Subject: Six-axis arm for 1700 kg loads

Hello,

We build robot cells for foundries and car body plants, and we need a floor-mounted six-axis robot arm that lifts whole castings and bodies in one grip. Today these parts go by crane, which is slow and puts people under the load. We expect to install 40 arms a year.

The arm must carry 1700 kg and reach 4683 mm from its turning axis to the wrist centre. The load's centre of mass can lie 1 m in front of the tool face and 0.4 m off its centre. We need 20°/s for turning on the base, 14°/s for each of the two large arm movements, and 18, 18 and 40°/s at the wrist. The base must turn ±150° and the wrist bend ±105°; forearm roll and tool must turn 300° either way. Positions must repeat within ±0.3 mm.

If power fails, the load must stay where it is. If the control fails at full speed, something solid must end the turning of the base.

Our floor plates have twelve M20 anchors at 778 mm radius: four groups of three, centred on the diagonals, 6° apart within a group. Our cranes and floors allow 15.5 t for the arm. Our grippers need a 200 H7 centring bore, 24 M16 threads on a 450 mm circle, 12 M12 on 340 mm, and two 16 H7 dowel holes on 390 mm.

The cells are dusty and get splashed, so IP54 throughout. Hot spatter lands around the load, so please keep the arm's own motors and cables away from there. The supply is 400 V, with 8 kW on average. We also need 24 V, signals and two air lines for the gripper, brought out on the forearm.

Our own fitters will service the arm in the cell.

Regards,
Head of Cell Engineering

---

## What 1700 kg does at full stretch

The payload weighs 16.7 kN. With its centre 1 m ahead of the flange and 0.4 m off centre, and the flange 600 mm from the wrist centre, its lever about the wrist is √(1.6² + 0.4²) = 1.65 m. That gives 27.5 kN m, or about 29 with the wrist's own weight. Tool rotation needs 16.7 × 0.4 = 6.7 kN m.

About the elbow, the payload gives 16.7 × (2.50 + 1.65) = 69 kN m. Forearm and wrist add about 35 (estimate), so 104 kN m must be held there.

## Where the elbow's 104 kN m goes

| Choice | Option | Result |
|---|---|---|
| Elbow drive | On the elbow | The shoulder carries everything: 93 + 104 kN m, plus 10 for the drive's 630 kg |
| | **Crank on the shoulder axis, with a parallel link** | The shoulder's arm drive sees 93 kN m; the crank drive takes the rest |
| Help for the lower arm | Motors alone | They hold 93 of 109 kN m |
| | Gas cylinder | Lighter, but its pressure needs checking |
| | **Steel springs in a can** | They return 20 kN m at both ends of travel |
| Wrist motors | In the wrist | Motors and leads sit in the spatter, and the leads twist with the roll |
| | **Behind the elbow** | Three shafts inside one another; no cable passes the roll axis |

The parallelogram works because the link runs parallel to the lower arm, so its force has no lever on that arm. The 93 kN m is an estimate: about 4.7 t at the elbow × 9.81 × 1.7 m = 78, plus the arm itself.

## Reach sets the link's pull

The shoulder sits 500 mm forward of the turning axis and 1300 mm up. The lower arm is 1700 mm long. The wrist lies 2480 mm along the forearm and 350 mm above the elbow. Limiting J2 + J3 to +70° leaves the arm 12° short of straight, which gives 500 + 4183 = 4683 mm.

Crank and forearm tail are both 1200 mm long, so the link's lever there is 1200 × cos 70° = 410 mm and its pull is 104 / 0.41 = 254 kN. At 80° the lever would halve and the pull double. The other limit is −60°, and rubber buffers meet just beyond both.

The pull returns to the lower arm through a cylindrical roller bearing, 160 × 240 × 48, on the crank's hub. The crank's root is a cored box that runs into that hub. Each link eye has two tapered roller bearings with a ground spacer between their cones. Shims under the elbow pins set the elbow bearings.

## Counterweight and springs

The crank carries an iron block and two ballasts, about 1.6 t together at 1.8 m behind the shoulder. They give back 28 kN m and leave J3 holding about 76. They are hollow, because solid iron would add mass that J3 doesn't need.

The balancer's rod pulls on a pin 200 mm from the shoulder axis. Its dead point is at J2 = +20°, midway between −60° and +100°, so both ends draw the rod out by the same 191 mm. Two nested springs, 216 N/mm together, pull from 59 to 101 kN.

## Six axes, one motor

Every motor is rated at 53 N m and 14 kW, and turns at up to 3000 rpm. J2 and J3 have two each, which makes eight. A 4:1 spur stage (98:19 for J4, through an idler) leads to a cycloidal reducer. Torques below assume 80% efficiency.

| Axis | Total ratio | Rated, kN m | Held, kN m | Speed available, °/s |
|---|---|---|---|---|
| J1 | 804 | 34 | 0 | 22 |
| J2 | 1284 | 109 | 93, less the springs | 14.0 |
| J3 | 1284 | 109 | 76 | 14.0 |
| J4 | 882 | 37 | 29 | 20 |
| J5 | 884 | 37 | 29 | 20 |
| J6 | 420 | 17.8 | 6.7 | 43 |

J1 turns about 102 t m² at full stretch (estimate). Its rated torque brings that to 20°/s in about a second.

J1's reducer has main bearings for 350 kN m of tilt, against an estimated 240 standing, so no separate slewing ring is needed if starting and stopping add less than 110; that must still be worked out. The turret's 28 M20 screws then see about 2 × 240 / (28 × 0.335) = 51 kN each, and nearer 60 beside the two places left free at the rear.

The tightest joint is the lower arm's disc. Its 68 M12 screws, at 72 kN and 0.15 friction, carry 72 × 0.15 × 34 × (0.412 + 0.380) = 291 kN m against a starting peak of 272. In a hard stop the gears' losses help the motors, and the disc would see 272 / 0.8² = 425 and slip; so would the crank's, whose 78 screws carry 334. Before release, the controller must be set to keep J2 and J3 below these grips.

## A stop that is spent once

J1 works over ±155°. At 163.6° a dog under the turret meets a mild steel cup on the base. An overrun brings about 5 kJ with the load at the flange and 6.2 kJ with it 1 m ahead. The cup folds at roughly 230 kN on average, so it uses about 27 of its 47 mm if the motor is off by then. It is then replaced; one screw holds it.

A failed control may keep driving, though, and at up to 22.4°/s. That brings 102 × 0.391² / 2 = 7.8 kJ, and the motor could then go past its starting peak to 160 N m, which would add 34 × 160 / 53 / 0.64 = 160 kN, so the cup would need 7.8 / (230 − 160) = 0.11 m, or 110 mm.

J1 therefore has a limit switch at the rear of the base, with its own lead to the cabinet. Wings on the turret's pointer press it by ±158°, and it opens the contactors and closes the brakes without the controller. The dog is then still 5.6 / 22.4 = 0.25 s away, and the contactors take about 0.1 s. With the motor off, the cup folds by 7.8 / 230 = 0.034 m, or 34 mm. A cup 60 mm long has 35 mm of stroke and so nothing to spare; this one is 80 mm long and has 47. A key switch in the cabinet bridges the limit switch while J1 is driven back.

## Forty sets a year

At this volume, sand casting suits the large hollow links: patterns are cheap beside permanent dies, and cores give closed sections. Machined faces carry 4 mm of stock. The forearm's tail and the stop ring are split to suit the machine tables.

| Pieces | Material | Process |
|---|---|---|
| Base, turret, arms, crank, link, wrist housings, balancer can | Ductile iron | Sand cast, seats milled |
| Counterweight, ballasts | Cast iron | Sand cast, joint faces milled |
| Flat covers, lids, stop ring | Mild steel S235 | Plasma or laser cut, drilled |
| Tool flange | Steel C45 | Plasma cut, ground, milled |
| Spur and mitre gears | 16MnCr5 | Turned, teeth hobbed or ball-milled, case-hardened, ground |
| Pivot pins, rod eye | 42CrMo4 | Turned or milled |
| J4 and J5 shafts | S355 tube, 42CrMo4 ends | Sawn; splined ends welded on |
| J6 and cross shafts | 42CrMo4 | Hexagon bar, ends ground |
| Balancer springs | Spring steel | Coiled hot, shot-peened, preset |
| Guide bush | Phosphor bronze | Turned |

Motors, reducers, bearings, seals, buffers, connectors, the limit switch and screws are bought.

## Cables stop at the elbow

Power, signals and air enter at the rear of the base and rise through a 100 mm pipe in J1. Five lined clamps hold the harness. The J2 loop has 640 mm between clamps, where the worst position needs 560. The wrist branch passes through the hollow elbow pin into the rear of the forearm. A panel there gives the gripper its sockets and two air fittings.

## Building and servicing it

1. Anchor the base, then fit the J1 reducer and the turret.
2. Hang both shoulder reducers in the turret's cheeks, lower arm and crank between them, and draw the housings home.
3. Fit gears, covers and motors from outside. Each motor comes off with its pinion.
4. Close the balancer under a press and pin it in. Two M24 screws through the can's floor hold the springs while the pins go in or out.
5. Build forearm and wrist on the bench, then pin them on.
6. Add link, counterweight, ballasts and harness.

Gear rooms have fill and drain plugs, and the five heavy pivots have grease nipples.

A motor takes its brake along, and each wrist axis has only one, so it could drop. The fitters therefore lock the axis's gear wheel before they unbolt a motor. The locks are of hardened and tempered 42CrMo4 and come with the arm as a tool set:

- For J2 and J3, a plate with a toothed block takes the place of the blank plate on the shoulder cover. Its teeth slide in between the wheel's.
- For J4, J5 and J6, a 10 mm pin with a coned tip screws in through a plugged hole over each wheel in the wrist's gear case.

The wheels sit on the motor side of the reducers, so the locks bear little even with 1700 kg on: 93 / 321 / 0.152 = 1.9 kN on the plate and 29 / 171 / 0.196 = 0.9 kN on J4's pin, the longest. That pin stands 46 mm clear of its hole and bends at 0.9 × 46 / 0.098 = 420 MPa, which the steel bears with its yield point of 900. The axis is jogged until a tooth gap faces the lock; if its motor is dead, the axis is slung from the crane and the brake eased. The model that follows has the openings for the locks, but not the locks themselves; they still have to be drawn.

## Against the brief

| Target | Verdict |
|---|---|
| 1700 kg, 1 m ahead and 0.4 m off | Met on standing torque at every axis; bearing and gear life to be tested |
| 4683 mm reach | Met: 4683 |
| Speeds | Met; J2 and J3 have nothing to spare in speed, but at 14°/s still give 2 × 14 × 0.8 / 0.244 = 92 kN m against about 76 |
| Base ±150°, bend ±105°, roll and tool 300° | Met: ±155°, ±120°, ±360° |
| ±0.3 mm repeatability | To be tested; J1's 0.3 mm of spur play shrinks to 0.3 / 152 / 201 × 6280 = 0.06 mm at the load, but its reducer's lost motion comes on top; ±0.3 mm is only ±0.16′ there, to be agreed with the maker |
| Load stays up without power | Every motor has a spring-applied brake; J2's need 93 000 / 1284 / 2 = 36 N m each, which must still be specified; to be tested |
| Solid stop | Met by the sums: the limit switch cuts J1's motor first, and the cup then folds by 34 of its 47 mm; to be tested |
| 15.5 t | Met: the pieces add up to an estimated 13.7 t; the 12.5 t specified is too low and must be corrected |
| Anchors and gripper face | Met in size: twelve 22 mm holes at 778 mm radius, and every bore and thread asked for; the buyer must confirm that each anchor bears 2 × 240 / (12 × 0.778) = 51 kN standing, plus what starting and stopping add |
| IP54 | Not met as drawn: the base stands 6 mm off the floor between its anchor pads, J1's cable pipe and the left elbow pin are open round their cables, and lids, panel and hatch lack gaskets; these need seals, then to be tested |
| Motors and cables away from the load | Met: they end behind the elbow |
| 400 V, 8 kW average | 400 V met; power to be tested |
| 24 V, signals, air on the forearm | Met: four sockets, 24 V at 3 A, two air fittings |
| Service in the cell | To be tested; locks on the gear wheels, still to be drawn, hold an axis while its motor is off |

I accept these trade-offs, but spring life and the torque limits stay open:

- J2 and J3 reach the ends of their ranges only if the other axis follows.
- Spring shear runs from about 400 to 675 MPa, so spring life rests on peeling, peening and presetting; it has to be calculated for the cell's cycles before release.
- The welded drive tubes must be straightened to 0.5 mm of run-out.
- The motors' starting peaks are 2.2 to 2.5 times the reducers' ratings, so the controller must limit them.

design.py (build123d, millimetres) builds the pieces and their assembly, and ends with product, the parts list, where each made piece names the folder of its shop programs. Its other words: bodies: what moves as one, the first standing still; joins: how the copies of a body hold; joints: a tree, each at 0 in the pose drawn; stops: copies that meet at the end of a range; loops: pins that close a linkage; couples: gears, screws, belts and cables; springs: their two ends; cables: drawn only; order: each copy with the way it comes from, and how far; show: about six seconds of the product at work; stands: false if it is held, hung or bolted down; mounted: what a wall, door or bench holds; part_of: the larger machine; yearly: how many are made in a year; spec: the ratings, loads, sizes and flows of such a product; drives: what moves each axis; tools: tool points with their payload. Part 1 of 5:

FILE: design.py
"""Six-axis robot for 1700 kg at 4683 reach, with a parallelogram, a counterweight and a spring balancer."""

import functools
import math
from typing import NamedTuple

from build123d import *


# ---------------------------------------------------------------- frames and kinds of feature
# A link's frame has x forward, y to the left and z up. These turn z toward one of its sides.
TOP, BOTTOM = Location(), Rot(180, 0, 0)
RIGHT, LEFT = Location(Plane.XZ), Location(Plane((0, 0, 0), (-1, 0, 0), (0, 1, 0)))
FRONT, BACK = Location(Plane.YZ), Location(Plane((0, 0, 0), (0, -1, 0), (-1, 0, 0)))
CUT = Mode.SUBTRACT
# thread: pitch, clearance hole, head, counterbore, key
THREADS = {4: (0.7, 4.5, 7, 8, 3), 6: (1, 6.6, 10, 11, 5), 8: (1.25, 9, 13, 15, 6), 10: (1.5, 11, 16, 18, 8), 12: (1.75, 13.5, 18, 20, 10),
           16: (2, 17.5, 24, 26, 14), 20: (2.5, 22, 30, 33, 17), 24: (3, 26, 36, 40, 19), 30: (2, 31, 45, 48, 22)}
STOCK = 4  # on the faces of castings that are machined
LEAD_IN = 1
EDGE_BREAK = 0.4  # milled on the rims and hole mouths of the flange and the large plates; it isn't drawn
SMALL_PIN = 50  # the pins of the balancer and the idler
FIT, PRESS = 0.01, 0.01  # off a shaft's radius where it slides into its seat, and on it where it is pressed


def up(z):
    return Pos(0, 0, z)


def spin(angle):
    return Rot(0, 0, angle)


def polar(radius, angle):
    return radius * math.cos(math.radians(angle)), radius * math.sin(math.radians(angle))


def ring(radius, count, start=0, gap=(0, 0)):
    """Evenly spaced points on a circle, without those whose angle lies in the gap."""
    angles = [start + 360 * k / count for k in range(count)]
    return [polar(radius, a) for a in angles if not 0 < (a - gap[0]) % 360 < gap[1] - gap[0]]


def grid(xs, ys):
    return [(x, y) for x in xs for y in ys]


class Drilled(NamedTuple):
    """A hole that runs down from its frame. With thread: tapped so deep. With sunk: a counterbore rises so far above."""
    at: Location
    d: float
    depth: float
    thread: float = 0
    sunk: float = 0
    bore: float = 0
    flat: bool = False
    reamed: bool = False


def tapped(at, spots, m, thread):
    return [Drilled(at * Pos(*s), m, thread + 3 * THREADS[m][0], thread) for s in spots]


def plain(at, spots, d, depth, **kind):
    return [Drilled(at * Pos(*s), d, depth, **kind) for s in spots]


class Bolts(NamedTuple):
    """A set of screws. The frame lies under their heads; grip is what they pass before the thread."""
    at: Location
    spots: list
    m: int
    grip: float
    length: float
    sunk: float = 0

    def on(self, frame):
        return self._replace(at=frame * self.at)

    def clear(self):
        _, d, _, bore, _ = THREADS[self.m]
        return [Drilled(self.at * Pos(*s), d, self.grip + 1, sunk=self.sunk, bore=bore) for s in self.spots]

    def threads(self):
        return tapped(self.at * up(-self.grip), self.spots, self.m, self.length - self.grip + 2 * THREADS[self.m][0])

    def places(self):
        return [self.at * Pos(*s) for s in self.spots]


class Dowels(NamedTuple):
    """Dowel pins to ISO 2338, half in each piece. The frame lies in the joint."""
    at: Location
    spots: list
    d: int
    length: int

    def holes(self, side):
        return [Drilled(self.at * Pos(*s) * side, self.d, self.length / 2 + 3, reamed=True) for s in self.spots]

    def places(self):
        return [self.at * Pos(*s, -self.length / 2) for s in self.spots]


class Seat(NamedTuple):
    """A ring that is machined away, from top down to floor. fit: its outer wall is a "bore", or its inner one a "boss"."""
    at: Location
    inner: float
    outer: float
    floor: float
    top: float
    fit: str = ""
    lead_in: bool = True


def faced(at, inner, outer, level):
    return Seat(at, inner, outer, level, level + STOCK)


def pin_bore(at, depth, d=SMALL_PIN):
    return Seat(at, 0, d / 2, -depth, 0, "bore", lead_in=False)


class Flat(NamedTuple):
    """A rectangle from which the stock is milled, down to level."""
    at: Location
    x: tuple
    y: tuple
    level: float


class Groove(NamedTuple):
    """A groove for a sealing cord, round overlapping circles (radius, x, y). The frame lies on the face."""
    at: Location
    lobes: list
    width: float
    floor: float
    top: float = 0


class ClipGroove(NamedTuple):
    """A groove for a circlip, from the radius of a bore's or journal's wall to that of its root."""
    at: Location
    wall: float
    root: float
    floor: float
    top: float


class Pad(NamedTuple):
    """A raised pad with threads for the user's fittings. The frame lies on its top."""
    at: Location
    width: float
    height: float
    corner: float
    depth: float
    spots: list = []
    m: int = 10


def strip(at, depth=45):
    return Pad(at, 56, 130, 27, depth, grid([0], [-37, 37]))


def button(at, depth=30):
    return Pad(at, 60, 60, 30, depth, [(0, 0)], 12)


def port(at, wall):
    """The M12 thread of a grease plug, through a wall."""
    return Drilled(at, 12, wall + 6, min(wall, 16) + 2)


def grease_way(at, length):
    """The M6 thread of a grease nipple, and the drilling behind it."""
    return Drilled(at, 6, length, 9)


def pad_holes(pads):
    return [h for p in pads for h in tapped(p.at, p.spots, p.m, 1.2 * p.m)]


SHOULDER_X, SHOULDER_Z = 500, 1300
ARM_LENGTH, CRANK_RADIUS = 1700, 1200
ELBOW_OFFSET, FOREARM_LENGTH, FLANGE_X = 350, 2480, 600
J1_ANGLE, J2_ANGLE, J3_ANGLE = 23, -18, 21

BASE = spin(-J1_ANGLE)
SHOULDER = Pos(SHOULDER_X, 0, SHOULDER_Z)
ARM = SHOULDER * Rot(0, J2_ANGLE, 0)
CRANK = SHOULDER * Rot(0, -J3_ANGLE, 0)
FOREARM = Pos((ARM * up(ARM_LENGTH)).position) * Rot(0, -J3_ANGLE, 0)
WRIST = FOREARM * Pos(FOREARM_LENGTH, 0, ELBOW_OFFSET)
AXIS_OUT, AXIS_BACK = up(ELBOW_OFFSET) * FRONT, up(ELBOW_OFFSET) * BACK  # along the forearm

# ---------------------------------------------------------------- motors, gears and bearings
# Motor face of the 174 frame: pilot 114.3, four M12 on a 200 circle, shaft 35 x 79, key 10 x 8 to DIN 6885.
MOTOR_SIDE, MOTOR_PILOT, MOTOR_FLANGE, MOTOR_BODY, MOTOR_LENGTH = 174, 114.3, 18, 280, 328
MOTOR_SHAFT, MOTOR_SHAFT_LENGTH, KEY_WIDTH, KEY_TOP = 35, 79, 10, 20.5
MOTOR_TORQUE, MOTOR_PEAK = 53, 160  # N m
MOTOR_BOLTS = Bolts(up(MOTOR_FLANGE), ring(100, 4, 45), 12, MOTOR_FLANGE, 35)
MOTOR_PLUGS = [(19, 252, 135), (12, 70, 115)]  # power and brake: radius, height, reach
MODULE, BACKLASH, WHEEL_WIDTH = 4, 0.3, 30
PINION_TEETH, WHEEL_TEETH, J4_TEETH, IDLER_TEETH, CROSS_TEETH = 19, 76, 98, 28, 86
MOTOR_RADIUS = MODULE * (PINION_TEETH + WHEEL_TEETH) / 2
PINION_START, PINION_SEAT, PINION_NECK, PINION_WIDTH = 4, 80, 60, 38  # measured from the motor's face
SHORT_PINION, LONG_PINION = 28, 67  # where their teeth begin
WASHER_D, WASHER_T, WASHER_ROOM = 44, 5, 48
END_SCREW = Bolts(up(WASHER_T), [(0, 0)], 12, WASHER_T, 30)
HEX_BAR, HEX, HEX_END = 28, 27.5, 56  # across the flats of the J6 shafts' drawn bar and of its ground ends, which take the gears, and the ends' length
# Involute splines at 20 degrees, flank-centred, on the J4 and J5 drive shafts; they float in their hubs
SPLINE_MODULE, SPLINE_BACKLASH, SPLINE_LENGTH, SPLINE_RELIEF, SPLINE_COLLAR, END_FLOAT = 2, 0.2, 48, 16, 20, 1.5
REDUCTION = {"J1": 201, "J2": 321, "J3": 321, "J4": 171, "J5": 221, "J6": 105}
# Bore, outside and width, to ISO 15, ISO 355 and ISO 12240
BEARINGS = {"32032": (160, 240, 51), "32018": (90, 140, 32), "NU2032": (160, 240, 48), "GE45": (45, 68, 32), "GE50": (50, 75, 35), "6010": (50, 80, 16), "6012": (60, 95, 18),
            "6022": (110, 170, 28), "3215": (75, 130, 41.3), "3218": (90, 160, 52.4), "3220": (100, 180, 60.3)}
SPHERES, SPHERE_INSET = {"GE45": 60, "GE50": 66}, 3.5  # of the spherical plain bearings, whose outer rings are narrower
SEALS = {"Pivot seal": (180, 240, 14), "Inner pivot seal": (160, 190, 15), "Link seal": (110, 140, 12), "J4 wheel seal": (100, 130, 12),
         "Trunnion seal": (110, 170, 12), "Pipe seal": (120, 150, 12), "J4 seal": (592, 612, 14)}
# The bores of the O-rings; their cord is squeezed by a fifth
O_RINGS = {"Cover O-ring": 610, "Motor O-ring": 125, "Spigot O-ring": 488, "Wrist O-ring": 500, "J5 carrier O-ring": 260, "J6 O-ring": 390, "Shaft O-ring": 33}
CORD, CORD_GROOVE = 5, (6.5, 4)
GREASE_RADIUS = 101  # of the grease ways into the leg and elbow bearings, between inner seal and outer ring
CAGE_RADIUS, CAGE_ROOM = 107, 8  # the relief behind the cup of a 32032, for its cage
# The circlips of the leg bearing (the journal's to DIN 5417): diameter of the groove, that of the clip's free edge, thickness
CLIPS, CLIP_PLAY = {"Journal clip": (155.2, 169.7, 2.8), "Bore clip": (245, 231, 2.5)}, 0.2


def housing(bearing):
    """The radius of the bore that its outer ring is pressed into."""
    return BEARINGS[bearing][1] / 2 - PRESS


def ring_groove(at, name):
    """The groove for an O-ring in the face that the frame lies on."""
    return Seat(at, O_RINGS[name] / 2, O_RINGS[name] / 2 + CORD_GROOVE[0], -CORD_GROOVE[1], 0)


def inner_seal_seat(at, mouth, seal_face):
    """The bore for the seal behind a leg or elbow bearing."""
    _, outside, width = SEALS["Inner pivot seal"]
    return Seat(at, outside / 2 - STOCK - 2, outside / 2, seal_face - width, mouth, "bore")


def clip_groove(at, name, wall, ring_face):
    """The groove for a circlip that lies on that face of a bearing's ring."""
    root, _, thickness = CLIPS[name]
    return ClipGroove(at, wall, root / 2, ring_face, ring_face + thickness + CLIP_PLAY)


class Mitre(NamedTuple):
    module: float
    teeth: int
    width: float
    front: float  # faces, from the apex
    back: float


SMALL_MITRE, LARGE_MITRE = Mitre(6, 16, 16, 40, 58), Mitre(8, 20, 21, 66, 92)  # the wrist's bevel gears
SMALL_HUB_SEAT, SMALL_HUB_END = 68, 84
LARGE_HUB_FLOOR, LARGE_HUB_SEAT, LARGE_HUB_END, HUB_WASHER_D = 88, 96, 168, 66

# ---------------------------------------------------------------- base and J1
FOOT_SIDE, FOOT_RADIUS, FOOT_LIFT, FOOT_TOP = 1500, 832, 6, 54
BASE_TOP, J1_SEAT, J1_PILOT, J1_FLANGE = 310, 250, 410, 480
BASE_CONE = [(610, FOOT_LIFT), (692, FOOT_LIFT), (692, FOOT_TOP), (575, BASE_TOP, 6), (529, BASE_TOP), (525, BASE_TOP - 4), (525, J1_SEAT), (519, J1_SEAT - 6), (490, J1_SEAT - 6),
             (485, J1_SEAT + STOCK), (J1_PILOT - STOCK, J1_SEAT + STOCK), (J1_PILOT - STOCK, 200), (490, 200), (570, 216, 10), (645, FOOT_TOP, 10), (610, FOOT_TOP)]
BASE_RIB = [(420, 225), (578, 225), (655, 40), (615, 40), (420, 150)]
FOOT_ANGLES = (45, 135, 225, 315)
ANCHOR_BOLTS = Bolts(up(FOOT_TOP - STOCK), [polar(778, a + b) for a in FOOT_ANGLES for b in (-6, 0, 6)], 20, FOOT_TOP - STOCK, FOOT_TOP - STOCK, STOCK)  # their length in the cell's floor plate is left off
SIDE_BOX, REAR_BOX, BOX_WIDTH, BOX_TOP, BOX_MIDDLE, LID_T = 786, 766, 280, 215, 112, 5
BOX_FACES = [up(BOX_MIDDLE) * RIGHT * up(SIDE_BOX), up(BOX_MIDDLE) * LEFT * up(SIDE_BOX), up(BOX_MIDDLE) * BACK * up(REAR_BOX)]
LID_SIZE, BOX_WINDOW = (270, 195), (220, 150)
LID_BOLTS = Bolts(up(LID_T), grid([-123, 123], [-85, 85]), 8, LID_T, 20)
BASE_SOCKET, PANEL_SOCKET = (130, 32), (70, 32)  # four M4 of the heavy-duty bulkhead housings 24B and 6B
SOCKET_X = {"J2 and J3 power": -85, "signal": -15, "J1 and wrist power": 55}
BASE_SOCKETS, BASE_PORTS, EARTH_STUD = [Pos(x, 0, LID_T) * spin(90) for x in SOCKET_X.values()], grid([99], [0, 45]), (99, -45)
CLAMPS = {"Harness clamp": (56, 45, 0), "Elbow clamp": (56, 94, 35), "Base clamp": (100, 138, 0)}  # bore, its height above the foot, and its slope
CLAMP_BOLTS = {name: Bolts(up(6), grid([0], [-bore / 2 - 18, bore / 2 + 18]), 8, 6, 20) for name, (bore, *_) in CLAMPS.items()}
BASE_CLAMP = Pos(-450, 0, 200) * BOTTOM
# J1 works over 155 degrees either way. By 158 the pointer's wings press the limit switch, and at 163.6 the dog under the turret's ring meets a mild steel cup on the block at the rear of the base.
# In an overrun the cup yields from 125 kN, folds under about 260 kN, takes 5 kJ in 22 of its 47 mm of stroke, and is renewed
DOG_RADII, DOG_ANGLE, DOG_T, SIDE_BLOCK_TOP = (612, 667), 6, 55, 303
STOP_BLOCK_ANGLE, STOP_BLOCK_TOP = 3, 306
CUP_D, CUP_BORE, CUP_FLOOR, CUP_LENGTH, CUP_RADIUS, CUP_Z = 45, 37, 5, 80, 640, 284
CUPS = [spin(180 + s * STOP_BLOCK_ANGLE) * Pos(CUP_RADIUS, 0, CUP_Z) * side for s, side in ((-1, RIGHT), (1, LEFT))]
CUP_SCREW = Bolts(up(CUP_FLOOR), [(0, 0)], 10, CUP_FLOOR, 20)
SWITCH_AT, SWITCH_BOLTS = Pos(-728, 0, STOP_BLOCK_TOP), Bolts(up(30), grid([18], [-10, 10]), 4, 30, 40)  # its roller points at J1's axis and ends at a radius of 680
BLOCK_CORES = {90: (548, 580, 80, 273), 180: (548, 600, 45, 232), 270: (548, 580, 80, 273)}  # under the blocks on the base: from, to, half width and top
BATTERY_BOLTS = Bolts(up(LID_T), grid([-82, 82], [0]), 6, LID_T, 16)
CELL_D, CELL_LENGTH, CELL_X = 34, 61.5, (-54, -18, 18, 54)  # size D to IEC 60086
J1_OUTPUT, J1_OUTPUT_TOP, J1_COVER_TOP, J1_COVER_RADIUS, J1_WHEEL_Z = 365, 360, 480, 285, 418  # the J1 drive
J1_CASE_BOLTS = Bolts(up(BASE_TOP), ring(445, 24, 7.5), 20, BASE_TOP - J1_SEAT, 90)
J1_SPIGOT, J1_SPIGOT_HEIGHT = 248, 14  # centres the gear cover on the carrier
J1_MOTOR_ANGLE = 235
J1_MOTOR = spin(J1_MOTOR_ANGLE) * Pos(MOTOR_RADIUS, 0, J1_COVER_TOP)
J1_PORTS = [Pos(*polar(200, a), J1_COVER_TOP) for a in (0, 130)]
J1_COVER_BOLTS = Bolts(up(J1_COVER_TOP), ring(263, 9, J1_MOTOR_ANGLE)[1:], 12, J1_COVER_TOP - J1_OUTPUT_TOP, 140)
J1_WHEEL_BOLTS = Bolts(up(20), ring(89, 8), 8, 20, 35, 10)
PIPE_D, PIPE_BORE, PIPE_LENGTH, PIPE_FLANGE = 120, 100, 370, (170, 10)  # leads the cables through J1
PIPE_BOLTS = Bolts(up(PIPE_FLANGE[1]), ring(73, 4, J1_MOTOR_ANGLE + 45), 8, PIPE_FLANGE[1], 25)
BASE_CUTS = [faced(TOP, J1_PILOT - STOCK, 488, J1_SEAT), Seat(TOP, J1_PILOT - STOCK, J1_PILOT, 199, J1_SEAT, "bore"),
             *[Flat(BOTTOM * spin(a), (700, 840), (-150, 150), 0) for a in FOOT_ANGLES],
             *[Flat(f, (-145, 145), (-110, 110), 0) for f in BOX_FACES]]
BASE_HOLES = (J1_CASE_BOLTS.threads() + ANCHOR_BOLTS.clear() + [h for f in BOX_FACES for h in LID_BOLTS.on(f).threads()] + CLAMP_BOLTS["Base clamp"].on(BASE_CLAMP).threads()
              + [h for at in CUPS for h in CUP_SCREW.on(at).threads()] + SWITCH_BOLTS.on(SWITCH_AT).threads())

# ---------------------------------------------------------------- shoulder drives; z runs outward from the middle plane
DISC_RADIUS, DISC_INNER, DISC_OUTER, DISC_PILOT = 440, 385, 440, 340
RIM_OUTER, CARRIER_RADIUS, CARRIER_TOP = 490, 300, 620
CHEEK_INNER, CHEEK_FACE, CHEEK_SEAT, CHEEK_BORE, CHEEK_RADIUS = 500, 610, 645, 372, 525
HOUSING_RADIUS, HOUSING_FACE, HOUSING_WEB, HOUSING_TOP, GEAR_ROOM = 432, 690, 650, 710, 300
COVER_RADIUS, COVER_FACE, COVER_T = 345, 735, 30
SHOULDER_WHEEL_Z, SHOULDER_WHEEL_BORE = 672, 70  # bolted to the flange of the reducer's input
SHOULDER_WHEEL_BOLTS = Bolts(up(WHEEL_WIDTH - 13), ring(55, 8), 12, WHEEL_WIDTH - 13, 35, 13)
J2_DISC_BOLTS, J3_DISC_BOLTS = (Bolts(BOTTOM * up(-DISC_INNER - 13), ring(412, 48, 0, gap) + ring(380, 48, 0, gap), 12, DISC_OUTER - DISC_INNER - 13, 65, 13)
                                for gap in ((-110, -5), (-36, 36)))
CARRIER_BOLTS = Bolts(up(HOUSING_WEB), ring(266, 40, 4.5), 20, HOUSING_WEB - CARRIER_TOP, 60)
CHEEK_BOLTS = Bolts(up(HOUSING_FACE - 14), ring(400, 36, 5), 20, HOUSING_FACE - 14 - CHEEK_SEAT, 60, 14)
COVER_BOLTS = Bolts(up(COVER_FACE), ring(328, 12, 15), 10, COVER_FACE - HOUSING_TOP, 40)
SHOULDER_MOTOR_ANGLES = (-30, -150)
SHOULDER_MOTORS = [Pos(*polar(MOTOR_RADIUS, a), COVER_FACE) for a in SHOULDER_MOTOR_ANGLES]
BLANK_AT, BLANK_SIDE, BLANK_T = Pos(0, 130, COVER_FACE), 174, 3
BLANK_BOLTS = Bolts(up(BLANK_T), grid([-71, 71], [-71, 71]), 8, BLANK_T, 16)
COVER_PLUGS = [(-150, 120), (0, -225)]
HOUSING_CUTS = [faced(TOP, GEAR_ROOM - STOCK, COVER_RADIUS + 2, HOUSING_TOP), faced(TOP, COVER_RADIUS + 2, HOUSING_RADIUS + 2, HOUSING_FACE),
                Seat(TOP, GEAR_ROOM - STOCK, GEAR_ROOM, HOUSING_WEB, HOUSING_TOP, "bore"), faced(TOP, 232, GEAR_ROOM - 1, HOUSING_WEB),
                ring_groove(up(HOUSING_TOP), "Cover O-ring"),
                faced(BOTTOM, CARRIER_RADIUS - 8, CHEEK_BORE + STOCK, 8 - CARRIER_TOP), Seat(BOTTOM, 232, CARRIER_RADIUS, -CARRIER_TOP, 8 - CARRIER_TOP, "bore"),
                Seat(BOTTOM, CHEEK_BORE - 0.03, CHEEK_BORE + STOCK + 2, -CHEEK_SEAT, 8 - CARRIER_TOP, "boss"), faced(BOTTOM, CHEEK_BORE + 1, HOUSING_RADIUS + 2, -CHEEK_SEAT)]
HOUSING_HOLES = CARRIER_BOLTS.clear() + CHEEK_BOLTS.clear() + COVER_BOLTS.threads() + tapped(up(HOUSING_FACE), ring(400, 4), 12, HOUSING_FACE - CHEEK_SEAT + 4)  # the last jack it out
COVER_CUTS = [*[Seat(Pos(m.position.X, m.position.Y), 53, MOTOR_PILOT / 2 + 0.02, COVER_FACE - COVER_T - 0.5, COVER_FACE, "bore") for m in [*SHOULDER_MOTORS, BLANK_AT]],
              ring_groove(BLANK_AT, "Motor O-ring"), Seat(BOTTOM, GEAR_ROOM - 0.03, COVER_RADIUS + 2, -HOUSING_TOP, COVER_T - COVER_FACE, "boss")]
COVER_HOLES = (COVER_BOLTS.clear() + [h for m in SHOULDER_MOTORS for h in MOTOR_BOLTS.on(m).threads()] + BLANK_BOLTS.on(BLANK_AT).threads()
               + tapped(up(COVER_FACE), COVER_PLUGS, 12, COVER_T + 4))

# ---------------------------------------------------------------- balancer; its frame has x along the rod
TRUNNION_X, CAN_Y, ROD_PIN_RADIUS, NEUTRAL_ANGLE = -270, -255, 200, 20
ROD_PIN = polar(ROD_PIN_RADIUS, 180 + NEUTRAL_ANGLE)  # x and z on the lower arm
TRUNNION = Pos(TRUNNION_X, CAN_Y, SHOULDER_Z)
ROD_END = (ARM * Pos(ROD_PIN[0], CAN_Y, ROD_PIN[1])).position
ROD_REACH = (ROD_END - TRUNNION.position).length
CAN = TRUNNION * Rot(0, math.degrees(math.asin((SHOULDER_Z - ROD_END.Z) / ROD_REACH)), 0)
CAN_RADIUS, CAN_BORE, CAN_REAR, CAN_FRONT, CAN_BOSS, END_PLATE_T = 232, 195, -622, 215, 240, 35
EYE_RADIUS, EYE_WIDTH, EYE_SHANK = 58, 70, 100
ROD_D, ROD_LENGTH, SEAT_T, SEAT_RADIUS = 60, 1015, 40, 190
ROD_THREAD, ROD_THREAD_LENGTH, SEAT_STEP = 30, 40, 15  # M30 x 2
# Eye and seat nut are tightened to 1200 N m against these flats: 250 kN of preload keep both joints shut under the springs' pull
ROD_ACROSS_FLATS, ROD_FLAT_Z = 55, (ROD_LENGTH - 100, ROD_LENGTH - 55)
ROD_FLATS = [Flat(side, (-ROD_D / 2, ROD_D / 2), ROD_FLAT_Z, ROD_ACROSS_FLATS / 2) for side in (RIGHT, LEFT)]


class Coil(NamedTuple):
    outer: float
    wire: float
    coils: float
    free: float
    lift: float  # of its foot above the seat


# Two nested springs of peeled bar, wound opposite ways, shot-peened and preset: 216 N/mm, 59 kN at the dead point, 101 kN and 20 kN m at the ends of J2.
# The corrected shear in both runs from 400 to 675 MPa over J2's whole range
SPRINGS = {"Balancer spring": Coil(380, 46, 8.5, 1010, 0), "Inner spring": Coil(276, 34, 12, 995, SEAT_STEP)}
OUTER_PILOT, INNER_PILOT = (s.outer / 2 - s.wire - 2 for s in SPRINGS.values())
JACK_PORTS = [BACK * Pos(x, 0, 16 - CAN_REAR) for x in (-90, 90)]  # M24 screws through these hold the seat while the pins go in or out
SPRING_SEAT_X = ROD_REACH - EYE_SHANK - ROD_LENGTH + SEAT_T / 2
BUSH_D, BUSH_LENGTH, BUSH_FLANGE = 90, 120, (140, 12)
END_PLATE_BOLTS = Bolts(FRONT * up(CAN_FRONT + END_PLATE_T), ring(214, 16, 11.25), 12, END_PLATE_T, 60)
BUSH_BOLTS = Bolts(up(BUSH_FLANGE[1]), ring(58, 4, 45), 8, BUSH_FLANGE[1], 25)
TRUNNION_SPANS = (370, 325)
TRUNNION_FACES = [TRUNNION * side * up(span) for side, span in zip((RIGHT, LEFT), TRUNNION_SPANS)]
TRUNNION_FLANGE, TRUNNION_BOSS = (130, 16), (125, 78)
TRUNNION_BOLTS = Bolts(up(TRUNNION_FLANGE[1] - 9), ring(48, 6), 8, TRUNNION_FLANGE[1] - 9, 25, 9)
CAN_CUTS = [faced(FRONT, CAN_BORE, CAN_RADIUS + 2, CAN_FRONT), Seat(FRONT, CAN_BORE - 2, CAN_BORE + 2, CAN_FRONT - 9, CAN_FRONT, "bore"),
            *[c for s in (RIGHT, LEFT) for c in (faced(s, 30, 72, CAN_BOSS), Seat(s, 26, housing("GE45"), CAN_BOSS - BEARINGS["GE45"][2] + SPHERE_INSET, CAN_BOSS, "bore"))]]
CAN_HOLES = END_PLATE_BOLTS.threads() + [h for at in JACK_PORTS for h in tapped(at, [(0, 0)], 24, 36)]
END_PLATE_CUTS = [Seat(FRONT, 41, BUSH_D / 2, CAN_FRONT - 5.5, CAN_FRONT + END_PLATE_T, "bore"), Seat(BACK, CAN_BORE + 1.97, CAN_RADIUS + 2, -CAN_FRONT, 5 - CAN_FRONT, "boss")]
END_PLATE_HOLES = END_PLATE_BOLTS.clear() + BUSH_BOLTS.on(FRONT * up(CAN_FRONT + END_PLATE_T)).threads() + plain(FRONT * up(CAN_FRONT + END_PLATE_T), [(0, -82)], 10, 42)

# ---------------------------------------------------------------- turret
TURRET_BOTTOM, TURRET_FLOOR, TURRET_WALL, DECK_TOP = 350, 420, 45, 845
TURRET_TOP = 1862  # a level land to stand on while the underside is milled
# z; x of the rear, of the flat side's two ends, and of the front
TURRET_ROWS = [(TURRET_BOTTOM - STOCK, -600, -25, 25, 600), (420, -600, -70, 280, 690), (520, -600, -120, 485, 800), (650, -600, -180, 670, 915),
               (880, -620, -270, 890, 1070), (1050, -660, -350, 1000, 1140), (1300, -720, -440, 1100, 1240), (1900, -760, -480, 1120, 1260)]
TURRET_SIDE = [(-640, 300), (1000, 300), (880, 640), (870, 760, 300), (975, 1000, 300), (1010, 1200), (500, 1300), (70, 1572), (-112, 1572, 10), (-125, 1440, 90),
               (-345, 1375, 50), (-375, 1290, 60), (-225, 1000, 300), (-215, 590, 130), (-640, 580)]
# The cored room inside
TURRET_POCKET = [(-640, 300), (1000, 300), (835, 640), (825, 770, 250), (928, 1010, 250), (945, 1220), (500, 1300), (75, 1530), (-72, 1528, 20), (-90, 1405, 100),
                 (-315, 1340, 20), (-335, 1295, 20), (-183, 1000, 300), (-170, 535, 150), (-640, 535)]
LEFT_WALL_EDGE = [(-10, 1700), (-10, 1440), (-335, TURRET_FLOOR), (-800, TURRET_FLOOR), (-800, 1700)]
THROAT_LIP, THROAT_SLOPE, THROAT_CORNER = (873, 636), 37.5, 190
THROAT = Pos(THROAT_LIP[0], 0, THROAT_LIP[1]) * Rot(0, THROAT_SLOPE, 0)  # z is square to the sloping deck
POST_Y = (-8, 45)  # the post that carries the balancer's inner pin
POST = [(-580, 400), (-305, 400), (-303, 520, 150), (-130, 680, 60), (-170, 1330, 60), (-270, 1410, 70), (-375, 1330, 60), (-580, 570)]
POST_POCKET = [(-480, 480, 25), (-365, 480, 25), (-345, 570, 25), (-190, 710, 25), (-215, 1180, 25), (-345, 1180, 25)]
# Its foot runs into the rear wall, and a strut takes the springs' pull over J1 to the deck; a cored eye lets the driver down to the turret's front screw
POST_FILLET, STRUT_Y, STRUT_BOTTOM, STRUT_EYE = 15, (POST_Y[0], 32), 755, (45, 18)
STRUT = [(-185, 629), (-49, STRUT_BOTTOM, 200), (690, STRUT_BOTTOM), (595, DECK_TOP), (200, DECK_TOP, 200), (-165, 1170, 200), (-185, 1300)]
ARC_PADS, ARC_PAD_RADII, ARC_PAD_FACE, CHEEK_CROWN = [(18, 56), (124, 162)], (478, 540), 622, 498
OUTLET_AT, OUTLET_SIZE, OUTLET_WINDOW = Pos(410, 0, 735), (84, 96), 56
STOP_PAD = spin(222) * up(566) * FRONT * up(650)
OUTLET_BOLTS = Bolts(up(4), grid([0], [-39, 39]), 6, 4, 16)
OUTLET_FACES = [OUTLET_AT * s * up(CHEEK_FACE + 6) for s in (RIGHT, LEFT)]
CRANK_BUFFER_WELL = Pos(-440, 210, TURRET_FLOOR - 14)
THROAT_PADS = [Pad(THROAT * Pos(-70, 0, 5), 70, 215, 8, 20, grid([0], [-70, 0, 70])), Pad(THROAT * Pos(-240, 250, 1), 70, 145, 8, 20, grid([0], [-35, 35]))]
TURRET_PADS = [*[Pad(Pos(868, 0, 885) * s * up(CHEEK_FACE + 3), 64, 60, 8, 40) for s in (RIGHT, LEFT)],
               *[Pad(Pos(x, 0, 742) * s * up(CHEEK_FACE + 16), 175, 140, 10, 40, grid([-66, -22, 22, 66], [-38, 38]), 12) for x in (580, -60) for s in (RIGHT, LEFT)],
               *[button(Pos(-105, 0, z) * s * up(CHEEK_FACE + 8)) for z in (960, 1060) for s in (RIGHT, LEFT)],
               *[Pad(f, *OUTLET_SIZE, 12, 30) for f in OUTLET_FACES],
               Pad(SHOULDER * RIGHT * spin(-11) * Pos(0, 520, 590), 76, 120, 8, 80)]
TURRET_BUFFERS = [*[pad.at * Pos(*xy) for pad in THROAT_PADS for xy in pad.spots], *[Pos(x, -555, 1572) for x in (-78, -18)], *[CRANK_BUFFER_WELL * Pos(0, y) for y in (-35, 35)]]
DECK_REAR = 400
DECK_CLAMP = Pos(DECK_REAR, 110, DECK_TOP - 18) * BACK * spin(90)
BUFFER_D, BUFFER_HEIGHT, BUFFER_STUD = 56, 32, 16
TURRET_BOLTS = Bolts(up(TURRET_FLOOR - STOCK), ring(335, 30, 0, (160, 190)), 20, TURRET_FLOOR - STOCK - J1_OUTPUT_TOP, 90, STOCK)
STOP_RING_RADII, STOP_RING_SPAN, STOP_RING_T = (566, 665), (-89.9, 89.9), 25
STOP_RING_BOLTS = Bolts(BOTTOM * up(STOP_RING_T - TURRET_BOTTOM), ring(584, 12, 15), 10, STOP_RING_T, 45)
POINTER_T = 8
# Half of the pointer's outline, from the inside to the tip; the wing's ramp and rim press the limit switch
POINTER_SIDE = [(585, 277, 8), polar(668, 24.5), polar(685, 22), polar(685, 17), (*polar(685, 11.5), 8), (790, 25, 8)]
POINTER_BOLTS = Bolts(BOTTOM * up(STOP_RING_T + POINTER_T - TURRET_BOTTOM), [polar(615, a) for a in (-7.5, 7.5)], 10, POINTER_T, 25)
DOG_CIRCLE, DOG_PITCH = 642, 7.5
# A hardened dowel, pressed in and caught by the dog's blind hole, keys the dog, through pointer and ring, to a boss of the turret, and two screws draw it up there; they bear 330 kN
DOG_X, DOG_SUNK, DOG_BOSS = 638, 21, ((580, 661), (-62, 62))
DOG_BOLTS = Bolts(POINTER_BOLTS.at * up(DOG_T - DOG_SUNK), grid([DOG_X], [-36, 36]), 20, DOG_T - DOG_SUNK + POINTER_T + STOP_RING_T, 100, DOG_SUNK)
DOG_DOWEL_DEPTH, DOG_DOWEL = 35, Dowels(BOTTOM * up(-TURRET_BOTTOM), [(DOG_X, 0)], 25, 100)
TURRET_CUTS = [faced(BOTTOM, 528, 616, -TURRET_BOTTOM), Flat(BOTTOM, *[(a - 6, b + 6) for a, b in DOG_BOSS], -TURRET_BOTTOM),
               Seat(BOTTOM, 286, J1_OUTPUT, -J1_OUTPUT_TOP, STOCK - TURRET_BOTTOM, "bore"),
               *[c for s in (RIGHT, LEFT) for c in (faced(SHOULDER * s, CHEEK_BORE - STOCK, HOUSING_RADIUS + 8, CHEEK_SEAT),
                                                    Seat(SHOULDER * s, CHEEK_BORE - STOCK, CHEEK_BORE, CHEEK_FACE, CHEEK_SEAT, "bore"))],
               *[c for f, depth in zip(TRUNNION_FACES, TRUNNION_BOSS) for c in (faced(f, 0, 80, 0), pin_bore(f, depth + 1))]]
TURRET_HOLES = (TURRET_BOLTS.clear() + STOP_RING_BOLTS.threads() + pad_holes(TURRET_PADS) + CLAMP_BOLTS["Harness clamp"].on(DECK_CLAMP).threads()
                + DOG_BOLTS.threads() + plain(DOG_DOWEL.at, DOG_DOWEL.spots, DOG_DOWEL.d, DOG_DOWEL_DEPTH + 3, reamed=True)
                + [h for s in (RIGHT, LEFT) for h in CHEEK_BOLTS.on(SHOULDER * s).threads()
                   + tapped(SHOULDER * s * up(ARC_PAD_FACE), [polar(512, a + 4 + 5 * k) for a, _ in ARC_PADS for k in range(7)], 12, 20)]
                + [h for f in TRUNNION_FACES for h in TRUNNION_BOLTS.on(f).threads()]
                + [h for f in OUTLET_FACES for h in OUTLET_BOLTS.on(f).threads()]
                + [h for b in TURRET_BUFFERS for h in tapped(b, [(0, 0)], 10, BUFFER_STUD + 3)])

# ---------------------------------------------------------------- lower arm
ARM_WALL, FORK_GAP = 32, 285
# z; x of rear and front; y of right and left side; y of the front face's edges; x where the sides end
ARM_ROWS = [(-30, -60, 290, -405, 271, -340, 215, 225, 225), (250, -80, 435, -405, 271, -310, 215, 300, 365), (470, -85, 520, -460, 290, -215, 215, 320, 430),
            (650, -90, 578, -525, 365, -190, 225, 330, 440), (900, -100, 540, -525, 460, -240, 260, 320, 385), (1200, -160, 462, -522, 460, -300, 330, 215, 315),
            (1450, -195, 325, -488, 460, -335, 375, 110, 225), (1680, -170, 150, -458, 460, -365, 385, 45, 75)]
ELBOW = up(ARM_LENGTH)
# The controller keeps J2 + J3 between -60 and 70, which leaves the link a lever of 410 at least. Buffers end the elbow's travel just beyond.
ELBOW_SHUT, ELBOW_OPEN = -63.5, 70.5
TAIL_STRIKER = Pos(-660, -60, -140)
REAR_LEDGE = ELBOW * Rot(0, -ELBOW_OPEN, 0) * TAIL_STRIKER * up(-BUFFER_HEIGHT)  # the slope of the fork's floor
SLOPE_FOOT, SLOPE_TOP = ((REAR_LEDGE * Pos(x, 0)).position for x in (-190, 460))
FORK_SLOT = [(-400, SLOPE_FOOT.Z), (SLOPE_FOOT.X, SLOPE_FOOT.Z), (SLOPE_TOP.X, SLOPE_TOP.Z, 45), (218, SLOPE_TOP.Z, 55), (325, 1225, 60), (640, 1170), (640, 2100), (-400, 2100)]
TROUGH, LEDGE = [(305, -235, 190), (900, -235), (900, 255), (305, 255, 190)], Pos(526, 0, 686) * Rot(0, 39, 0)
CHEEK_CLEARANCE = [(-250, 1120), (-100, 880), (25, 590, 30), (230, 575), (480, 500, 40), (500, -100), (-250, -100)]
CRANK_CLEARANCE = [(-260, 1150), (-85, 800), (90, 430, 100), (330, 330), (330, -100), (-260, -100)]
LEG_Y, LEG_RADIUS = (200, 275), 165  # the leg that bears on the crank's journal
LEG_BOSS_Y, LEG_BEARING_Y = 174, 206  # a cylindrical roller bearing, which floats in itself; each ring lies between a shoulder and a clip
LEG_SHOULDER_Y, LEG_SEAL_Y = LEG_BEARING_Y + BEARINGS["NU2032"][2], LEG_BEARING_Y - 6
LEG_NIPPLE = LEFT * Pos(0, -GREASE_RADIUS, LEG_BOSS_Y) * BOTTOM
ROD_WEB, ROD_WEB_Y = [(-262, -105, 55), (-150, -150, 55), (215, -115, 30), (280, 20), (-50, 60), (-225, 0, 55)], (-215, -160)
RIGHT_BOSS, LEFT_BOSS, BOSS_FACE, PIN_SEAT = 205, 268, 486, 392
ELBOW_PIN_D, ELBOW_PIN_BORE, ELBOW_FLANGE, CAP_T = 180, 90, (300, 25), 3
SHIM_T = 1  # under each pin's flange, picked to set the elbow's bearings without play
ELBOW_BOLTS = Bolts(up(PIN_SEAT + ELBOW_FLANGE[1] - 13), ring(114, 12, 15), 12, ELBOW_FLANGE[1] - 13, 35, 13)
SMALL_CAP_BOLTS = Bolts(up(PIN_SEAT + ELBOW_FLANGE[1] + CAP_T), ring(139, 12), 6, CAP_T, 12)
LARGE_CAP_BOLTS = Bolts(up(BOSS_FACE + CAP_T), ring(253, 6), 6, CAP_T, 16)
ARM_PORT, ARM_PORT_D = (150, 1045), 160
ARM_CLAMP, ELBOW_CLAMP = Pos(-22, 70, 5) * FRONT * spin(90), Pos(0, 329, ARM_LENGTH - 194) * LEFT * spin(90)
ARM_CLAMP_PADS = [Pad(at, 36, 120, 8, 22) for at in (ARM_CLAMP, ELBOW_CLAMP)]
ARM_PADS = [*[button(Pos(x, 0, z) * s * up(y), 40) for x in (-25, 180) for z in (920, 1172) for s, y in ((RIGHT, 535), (LEFT, 470))],
            Pad(Pos(531, 12, 473) * Rot(0, 19.5, 0) * FRONT, 230, 140, 45, 26), Pad(Pos(85, 0, 665) * RIGHT * up(545), 150, 150, 15, 45)]
ARM_BUFFERS = [*[LEDGE * Pos(0, y, 0) for y in (-30, 38, 106)], LEDGE * Pos(-200, 38, 0), *[REAR_LEDGE * Pos(0, y) for y in (-110, 0, 110)]]
ROD_PIN_AXIS, ROD_PIN_FACE = (Pos(ROD_PIN[0], 0, ROD_PIN[1]) * side for side in (RIGHT, LEFT * up(ROD_WEB_Y[1])))
ROD_BOSS_Z = EYE_WIDTH / 2 - CAN_Y + 5
ROD_PIN_LENGTH, KEEPER_T = 271, 5  # the pin slides in, is screwed to its keeper, and is drawn by the same thread
KEEPER_BOLTS = Bolts(up(KEEPER_T), grid([0], [-42, 42]), 8, KEEPER_T, 20)
ROD_PIN_SCREW = Bolts(up(KEEPER_T), [(0, 0)], 16, KEEPER_T, 30)


def disc_cuts(side):
    return [faced(side, DISC_PILOT - 14, DISC_RADIUS + 2, DISC_OUTER), Seat(side, DISC_PILOT - STOCK - 2, DISC_PILOT, DISC_OUTER - 9, DISC_OUTER, "bore")]


ARM_CUTS = [*disc_cuts(RIGHT), faced(LEFT, 100, LEG_RADIUS, LEG_Y[1]), Seat(LEFT, 87, housing("NU2032"), LEG_BEARING_Y, LEG_Y[1], "bore"), inner_seal_seat(LEFT, LEG_BEARING_Y, LEG_SEAL_Y),
            clip_groove(LEFT, "Bore clip", housing("NU2032"), LEG_SHOULDER_Y),
            *[c for s in (RIGHT, LEFT) for c in (faced(ELBOW * s, 84, 154, PIN_SEAT), Seat(ELBOW * s, ELBOW_PIN_D / 2 - STOCK, ELBOW_PIN_D / 2, 320, PIN_SEAT, "bore"))],
            faced(ELBOW * LEFT, 234, LEFT_BOSS + 2, BOSS_FACE),
            pin_bore(ROD_PIN_AXIS * up(DISC_OUTER - 12), DISC_OUTER - 11 - ROD_BOSS_Z), pin_bore(ROD_PIN_FACE, ROD_WEB_Y[1] - ROD_WEB_Y[0] + 1)]
ARM_HOLES = (J2_DISC_BOLTS.on(RIGHT).clear() + [h for s in (RIGHT, LEFT) for h in ELBOW_BOLTS.on(ELBOW * s).threads()] + LARGE_CAP_BOLTS.on(ELBOW * LEFT).threads()
             + pad_holes(ARM_PADS) + [h for b in ARM_BUFFERS for h in tapped(b, [(0, 0)], 10, BUFFER_STUD + 3)]
             + KEEPER_BOLTS.on(ROD_PIN_FACE).threads() + CLAMP_BOLTS["Harness clamp"].on(ARM_CLAMP).threads() + CLAMP_BOLTS["Elbow clamp"].on(ELBOW_CLAMP).threads()
             + [grease_way(LEG_NIPPLE, LEG_BEARING_Y - LEG_BOSS_Y + 1)])

# ---------------------------------------------------------------- crank, counterweight and link
LINK_Y, LINK_EYE, LINK_WIDTH, LINK_DEPTH, LUG_GAP, LUG_RADIUS, RIGHT_LUG = 200, 105, 100, 176, 60, 115, 134
LINK_PIN_AT = Pos(-CRANK_RADIUS, LINK_Y, 0)  # on crank and forearm alike
LINK = Pos((CRANK * LINK_PIN_AT).position) * Rot(0, J2_ANGLE, 0)
LINK_PIN_D, LINK_PIN_END, LINK_FLANGE, LOWER_PIN_SEAT, UPPER_PIN_SEAT = 110, 94, (210, 25), 160, 225
LINK_BOLTS = Bolts(up(LINK_FLANGE[1] - 10), ring(84, 8, 22.5), 12, LINK_FLANGE[1] - 10, 40, 10)
SLEEVE_SCREW = Bolts(up(RIGHT_LUG - 21), [(0, 0)], 20, RIGHT_LUG - 21 - LINK_PIN_END, 50, 21)
LINK_PADS = [button(up(z) * LEFT * up(49), 24) for z in (1050, 1300)]
LINK_SHOULDER, LINK_SHOULDER_BORE = 6, 63  # between the two cups of an eye; a spacer, ground to suit, lies between their cones
LINK_SEAL_Z = LINK_SHOULDER + BEARINGS["32018"][2]
LINK_NIPPLES = [up(z) * BACK * up(LINK_EYE) for z in (0, ARM_LENGTH)]
LINK_CUTS = [*[c for z in (0, ARM_LENGTH) for s in (RIGHT, LEFT) for c in (faced(up(z) * s, 58, LINK_EYE + 2, LINK_WIDTH / 2), Seat(up(z) * s, 55, housing("32018"), LINK_SHOULDER, LINK_WIDTH / 2, "bore"))],
             *[Seat(up(z) * RIGHT, 55, LINK_SHOULDER_BORE, -LINK_SHOULDER - STOCK - 1, LINK_SHOULDER, "bore", lead_in=False) for z in (0, ARM_LENGTH)]]
LINK_HOLES = pad_holes(LINK_PADS) + [grease_way(at, LINK_EYE - LINK_SHOULDER_BORE + 2) for at in LINK_NIPPLES]
CRANK_Y, CRANK_HEAD_X, HEAD_T, HEAD_TOP = (290, 434), -1490, 58, 430

CRANK_BEAM = [(0, 100), (-230, 175), (-555, 200), (-1040, 196), (-1295, 222, 80), (-1440, 370), (-1470, 370), (-1470, -25), (-1200, -205, 60), (-990, -205, 60), (-900, -235, 60), (-600, -235, 60), (-230, -175),
              (0, -100)]
CRANK_WEB = 336
# The beam's root is a cored box that runs into the hub, where the leg bearing takes the link's pull
CRANK_ROOM = [(-570, 140), (-230, 125, 20), (-60, 80), (-60, -80), (-230, -120, 20), (-570, -160)]
CRANK_CORE_PRINT, CRANK_CORE_PRINT_D = Pos(-300, 0, 0) * LEFT, 110
CRANK_POCKETS = [[(-540, 150, 25), (-930, 152, 25), (-930, -182, 25), (-540, -168, 25)],
                 [(-975, 152, 20), (-1305, 180, 90), (-1432, 305, 8), (-1432, -5, 20), (-1195, -162, 40), (-975, -162, 20)]]
CRANK_LUG = [(-1470, 170), (-1130, 110, 100), (-1060, -40, 100), (-1200, -205, 60), (-1470, -25)]
CRANK_BRIDGE = [(-1470, 22), (-1235, -136), (-1140, -136), (-1200, -205, 60), (-1470, -25)]
CRANK_HEAD = [(-260, 2), (480, 2), (480, HEAD_TOP, 30), (265, HEAD_TOP), (265, 18), (135, 18), (135, HEAD_TOP), (-260, HEAD_TOP)]
HEAD_TAPER = [(CRANK_HEAD_X + 8, -261), (CRANK_HEAD_X + HEAD_T + 1, -10), (CRANK_HEAD_X + HEAD_T + 1, -261)]
WEIGHT_BOLTS = Bolts(FRONT * up(CRANK_HEAD_X + HEAD_T - STOCK), grid([25], [50, 160, 275, 385]) + grid([85], [275, 385]) + grid([305, 375, 445], [400]), 20, HEAD_T - STOCK, 90, STOCK)
WEIGHT_HALF, BALLAST_FACE, WEIGHT_WALL = 594, 750, 56
WEIGHT_SIDE = [(CRANK_HEAD_X + STOCK, 5), (CRANK_HEAD_X + STOCK, HEAD_TOP), (-1800, HEAD_TOP), (-1960, 485, 40), (-2190, 440, 40), (-2220, 220, 40), (-2120, 135, 40), (-1800, 60)]
WEIGHT_ROOM = [(-1546, 64, 6), (-1546, 382, 6), (-1810, 382), (-1965, 427, 20), (-2140, 393, 20), (-2160, 243, 20), (-2094, 187, 20), (-1790, 109)]  # cored to the mass that J3 needs
WEIGHT_SLOT, WEIGHT_SLOT_Y = [(-1470, 25), (-2300, 412), (-2300, 600), (-1470, 600)], (135, 265)
WEIGHT_BUFFER_PAD = Pad(Pos(-1530, 390, polar(ARM_LENGTH, 90 + ELBOW_SHUT)[1] - LEFT_BOSS - BUFFER_HEIGHT), 62, 192, 10, 32)  # meets the left boss of the elbow
WEIGHT_BUFFERS = [WEIGHT_BUFFER_PAD.at * Pos(0, y) for y in (-64, 0, 64)]
BALLAST_SIDE = [(CRANK_HEAD_X, 15, 15), (CRANK_HEAD_X, 435, 15), (-1620, 485, 30), (-1940, 515, 30), (-2205, 450, 30), (-2232, 215, 30), (-2130, 128, 30), (-1800, 62, 30)]
BALLAST_TIP = [(-1500, 40, 15), (-1500, 420, 15), (-1620, 462, 30), (-1800, 448, 30), (-1830, 420, 30), (-1840, 170, 30), (-1815, 105, 30), (-1750, 78, 30)]
BALLAST_POCKETS = [([(-1538, 68, 15), (-1538, 402, 15), (-1630, 436, 30), (-1940, 462, 30), (-2158, 408, 30), (-2178, 240, 30), (-2105, 180, 30), (-1790, 112, 30)], BALLAST_FACE - 85),
                   ([(-1542, 74, 15), (-1542, 396, 15), (-1630, 426, 30), (-1900, 426, 30), (-1900, 160, 30), (-1780, 122, 30)], BALLAST_FACE - 62)]
BALLAST_EYE, BALLAST_SCREWS = (-1604, 268), grid([-1562, -1645], [168, 368])
BALLAST_BOLTS = [Bolts(s * up(BALLAST_FACE - 26), [(k * x, z) for x, z in BALLAST_SCREWS], 20, BALLAST_FACE - 26 - WEIGHT_HALF, 160, 26) for s, k in ((RIGHT, 1), (LEFT, -1))]


def lug_cuts(seat):
    return [faced(LINK_PIN_AT * LEFT, 41, LUG_RADIUS + 3, seat), Seat(LINK_PIN_AT * LEFT, LINK_PIN_D / 2 - STOCK, LINK_PIN_D / 2, seat - 101, seat, "bore"),
            Seat(LINK_PIN_AT * RIGHT, LINK_PIN_D / 2 - STOCK, LINK_PIN_D / 2, LUG_GAP - 1, RIGHT_LUG, "bore")]


JOURNAL_END, JOURNAL_RADIUS = LEG_SEAL_Y - 15, BEARINGS["NU2032"][0] / 2 + PRESS
CRANK_CUTS = [*disc_cuts(LEFT), *lug_cuts(LOWER_PIN_SEAT), Flat(BACK, (-485, 265), (-30, HEAD_TOP + 5), -CRANK_HEAD_X),
              faced(RIGHT, 40, 96, -JOURNAL_END), Seat(RIGHT, JOURNAL_RADIUS, 96, -LEG_SHOULDER_Y, -JOURNAL_END, "boss"), Seat(RIGHT, 90, 98, -LEG_Y[1] - 6, -LEG_SHOULDER_Y, "boss"),
              clip_groove(RIGHT, "Journal clip", JOURNAL_RADIUS, -LEG_BEARING_Y)]
CRANK_HOLES = J3_DISC_BOLTS.on(LEFT).clear() + LINK_BOLTS.on(LINK_PIN_AT * LEFT * up(LOWER_PIN_SEAT)).threads() + WEIGHT_BOLTS.clear()
WEIGHT_CUTS = [Flat(FRONT, (-WEIGHT_HALF - 8, WEIGHT_HALF + 8), (0, HEAD_TOP + 5), CRANK_HEAD_X),
               Flat(RIGHT, (-2225, -1480), (0, 490), WEIGHT_HALF), Flat(LEFT, (1480, 2225), (0, 490), WEIGHT_HALF)]
WEIGHT_HOLES = WEIGHT_BOLTS.threads() + [h for b in BALLAST_BOLTS for h in b.threads()] + [h for b in WEIGHT_BUFFERS for h in tapped(b, [(0, 0)], 10, BUFFER_STUD + 3)]
BALLAST_CUTS = [[Flat(LEFT, (1485, 2237), (10, 520), -WEIGHT_HALF)], [Flat(RIGHT, (-2237, -1485), (10, 520), -WEIGHT_HALF)]]

# ---------------------------------------------------------------- forearm; its tail is bolted on to suit the machine's table
FOREARM_WALL, FOREARM_REAR, FOREARM_FRONT, REAR_WALL, J4_SEAT = 28, -470, 1980, 45, 1835
# x; y of right and left side; z of bottom and top; radius of upper and lower corners
FOREARM_ROWS = [(FOREARM_REAR - STOCK, -265, 250, -110, 630, 140, 40), (-80, -265, 250, -110, 632, 160, 40), (120, -262, 248, -106, 615, 175, 42), (255, -252, 240, 25, 597, 182, 50),
                (390, -238, 228, 165, 578, 182, 75), (560, -220, 215, 212, 562, 180, 135), (870, -205, 205, 198, 553, 182, 155), (1060, -200, 200, 162, 551, 190, 184),
                (1730, -197, 197, 153, 547, 192, 192)]
DRUM = [(0, 1650), (180, 1650), (205, 1700, 80), (305, 1785, 40), (305, 1880), (325, 1892, 6), (325, FOREARM_FRONT + STOCK), (0, FOREARM_FRONT + STOCK)]
# The cored rooms behind the J4 reducer
DRUM_ROOM = [(0, 1640), (155, 1640), (183, 1718, 60), (255, 1785), (255, 1792), (0, 1792)]
DRUM_MOUTH = [(0, 1780), (106, 1780), (106, J4_SEAT + STOCK), (252, J4_SEAT + STOCK), (256, J4_SEAT - 3), (277, J4_SEAT - 3), (281, J4_SEAT + 1), (281, 1908), (301, 1908), (301, 2000), (0, 2000)]
ELBOW_BOSS, ELBOW_BOSS_BACK, ELBOW_BOSS_FACE, ELBOW_BEARING_Z = 165, 178, 280, 213
CAGE_FLOOR = ELBOW_BEARING_Z - CAGE_ROOM
ELBOW_SEAL_Z = CAGE_FLOOR - 2
ELBOW_NIPPLES = [side * Pos(0, -GREASE_RADIUS, ELBOW_BOSS_BACK) * BOTTOM for side in (RIGHT * spin(90), LEFT * spin(-90))]
FOREARM_CLAMP = FRONT * up(FOREARM_REAR + REAR_WALL) * spin(135)
HATCH_AT, HATCH_SIZE, HATCH_WINDOW = Pos(22, 0, 258) * RIGHT * up(270), (164, 108), (116, 60)
HATCH_BOLTS = Bolts(up(CAP_T), grid([-70, 0, 70], [-42, 42]), 6, CAP_T, 12)
DRUM_PORTS = [AXIS_OUT * spin(a) * Pos(325, 0, 1942) * Rot(0, 90, 0) for a in (0, 180)]
PANEL_BOX_X, PANEL_Z, PANEL_FACE, PANEL_LENGTH, PANEL_T = (FOREARM_REAR - STOCK, -135), (300, 528), 330, 334, 5
PANEL_AT = Pos(PANEL_BOX_X[1] - PANEL_LENGTH / 2, 0, sum(PANEL_Z) / 2) * RIGHT * up(PANEL_FACE)
PANEL_BOLTS = Bolts(up(PANEL_T), grid([-148, -74, 0, 74, 148], [-101, 101]), 6, PANEL_T, 16)
PANEL_SOCKETS = [Pos(x, 35, PANEL_T) for x in (-96, 0, 96)]
GLAND_D = 56
PANEL_PORTS, PANEL_GLAND, ROUND_SOCKET_AT, ROUND_SOCKET = [(0, -45), (40, -45)], (-83, -42), Pos(96, -45, PANEL_T), (32, 32)
FOREARM_PADS = [*[strip(Pos(x, 0, 412) * s * up(y + k), 60) for x, y in ((135, 269), (290, 257)) for s, k in ((RIGHT, 0), (LEFT, -12))],
                *[strip(Pos(x, -8, z), 40) for x, z in ((-380, 644), (-200, 645), (990, 566), (1215, 564))],
                *[strip(AXIS_OUT * spin(a) * Pos(322, 0, 1846) * Rot(0, 90, 0), 34) for a in (0, 90, 180, 270)],
                strip(Pos(-370, 0, 75) * RIGHT * up(274) * spin(90)), strip(Pos(750, 0, 194) * BOTTOM, 40), Pad(HATCH_AT, *HATCH_SIZE, 8, 24)]
J4_CARRIER_BOLTS = Bolts(AXIS_OUT * up(1950), ring(185, 30), 16, 1950 - J4_SEAT, 150, 18)
# The wrist motors and the idler, about the forearm's axis as seen from behind
J4_MOTOR_RADIUS, J4_MOTOR_ANGLE, J5_MOTOR_ANGLE, J6_MOTOR_ANGLE, MOTOR_PAD = 345, -10, -60, -120, 710
IDLER_RADIUS, IDLER_SPAN = MODULE * (J4_TEETH + IDLER_TEETH) / 2, MODULE * (IDLER_TEETH + PINION_TEETH) / 2
IDLER_ANGLE = J4_MOTOR_ANGLE + math.degrees(math.acos((IDLER_RADIUS ** 2 + J4_MOTOR_RADIUS ** 2 - IDLER_SPAN ** 2) / (2 * IDLER_RADIUS * J4_MOTOR_RADIUS)))
IDLER_XY, IDLER_ROOM, IDLER_LOBE, SPARE_LOBE, LOBE_BRIDGE = polar(IDLER_RADIUS, IDLER_ANGLE), 64, 80, (300, 160), (270, 30)
WRIST_MOTOR_XY = {"J4": polar(J4_MOTOR_RADIUS, J4_MOTOR_ANGLE), "J5": polar(MOTOR_RADIUS, J5_MOTOR_ANGLE), "J6": polar(MOTOR_RADIUS, J6_MOTOR_ANGLE)}
WRIST_MOTOR_TURNS = {"J4": -195, "J5": 180, "J6": 180}
WRIST_MOTORS = {j: AXIS_BACK * Pos(*xy, 0) * spin(WRIST_MOTOR_TURNS[j]) for j, xy in WRIST_MOTOR_XY.items()}
GEAR_CASE_STEP, GEAR_CASE_LOBES, GEAR_CASE_FLOOR = 610, 560, 685
IDLER_Z, IDLER_LENGTH, IDLER_PIN_Z, IDLER_SPIGOT = 526, 150, (447, 700), 45
# Each wheel runs in the one before it, and the stack is shut in between the forearm and a bearing in the gear case.
# The bearings at its two ends are pressed on their wheels; their outer rings stand still under the load, and slide into their seats
J4_WHEEL_Z, J4_BEARING_Z = 394, -FOREARM_REAR - BEARINGS["3220"][2]
J5_WHEEL_Z, J6_WHEEL_Z, END_BEARING_Z, END_PLAY = 560 - BEARINGS["3215"][2], 623, 681, 0.3
END_BEARING_FLOOR, IDLER_BOSS_Z = END_BEARING_Z + BEARINGS["6012"][2] + END_PLAY, IDLER_Z + IDLER_LENGTH + END_PLAY
GEAR_CASE_MOUTH, GEAR_CASE_CORD = 212, 4
GEAR_CASE_GROOVE = Groove(AXIS_BACK * up(-FOREARM_REAR) * BOTTOM, [(GEAR_CASE_MOUTH + 6, 0, 0), (IDLER_ROOM + 6, IDLER_XY[0], -IDLER_XY[1])], 5, -0.8 * GEAR_CASE_CORD)
GEAR_CASE_DOWEL = Dowels(AXIS_BACK * up(-FOREARM_REAR), [(-170, -195)], 10, 24)  # the idler's pin is the second
LOCK_PORTS = [AXIS_BACK * Pos(0, y, z) * LEFT for y, z in ((278, 545), (188, 626), (188, 664))]  # over the J4, J5 and J6 wheels; a lock pin takes the plug's place while a motor is off
GEAR_CASE_PORTS = [AXIS_BACK * Pos(*SPARE_LOBE, MOTOR_PAD), AXIS_BACK * Pos(262, -145, 515) * FRONT, *LOCK_PORTS]
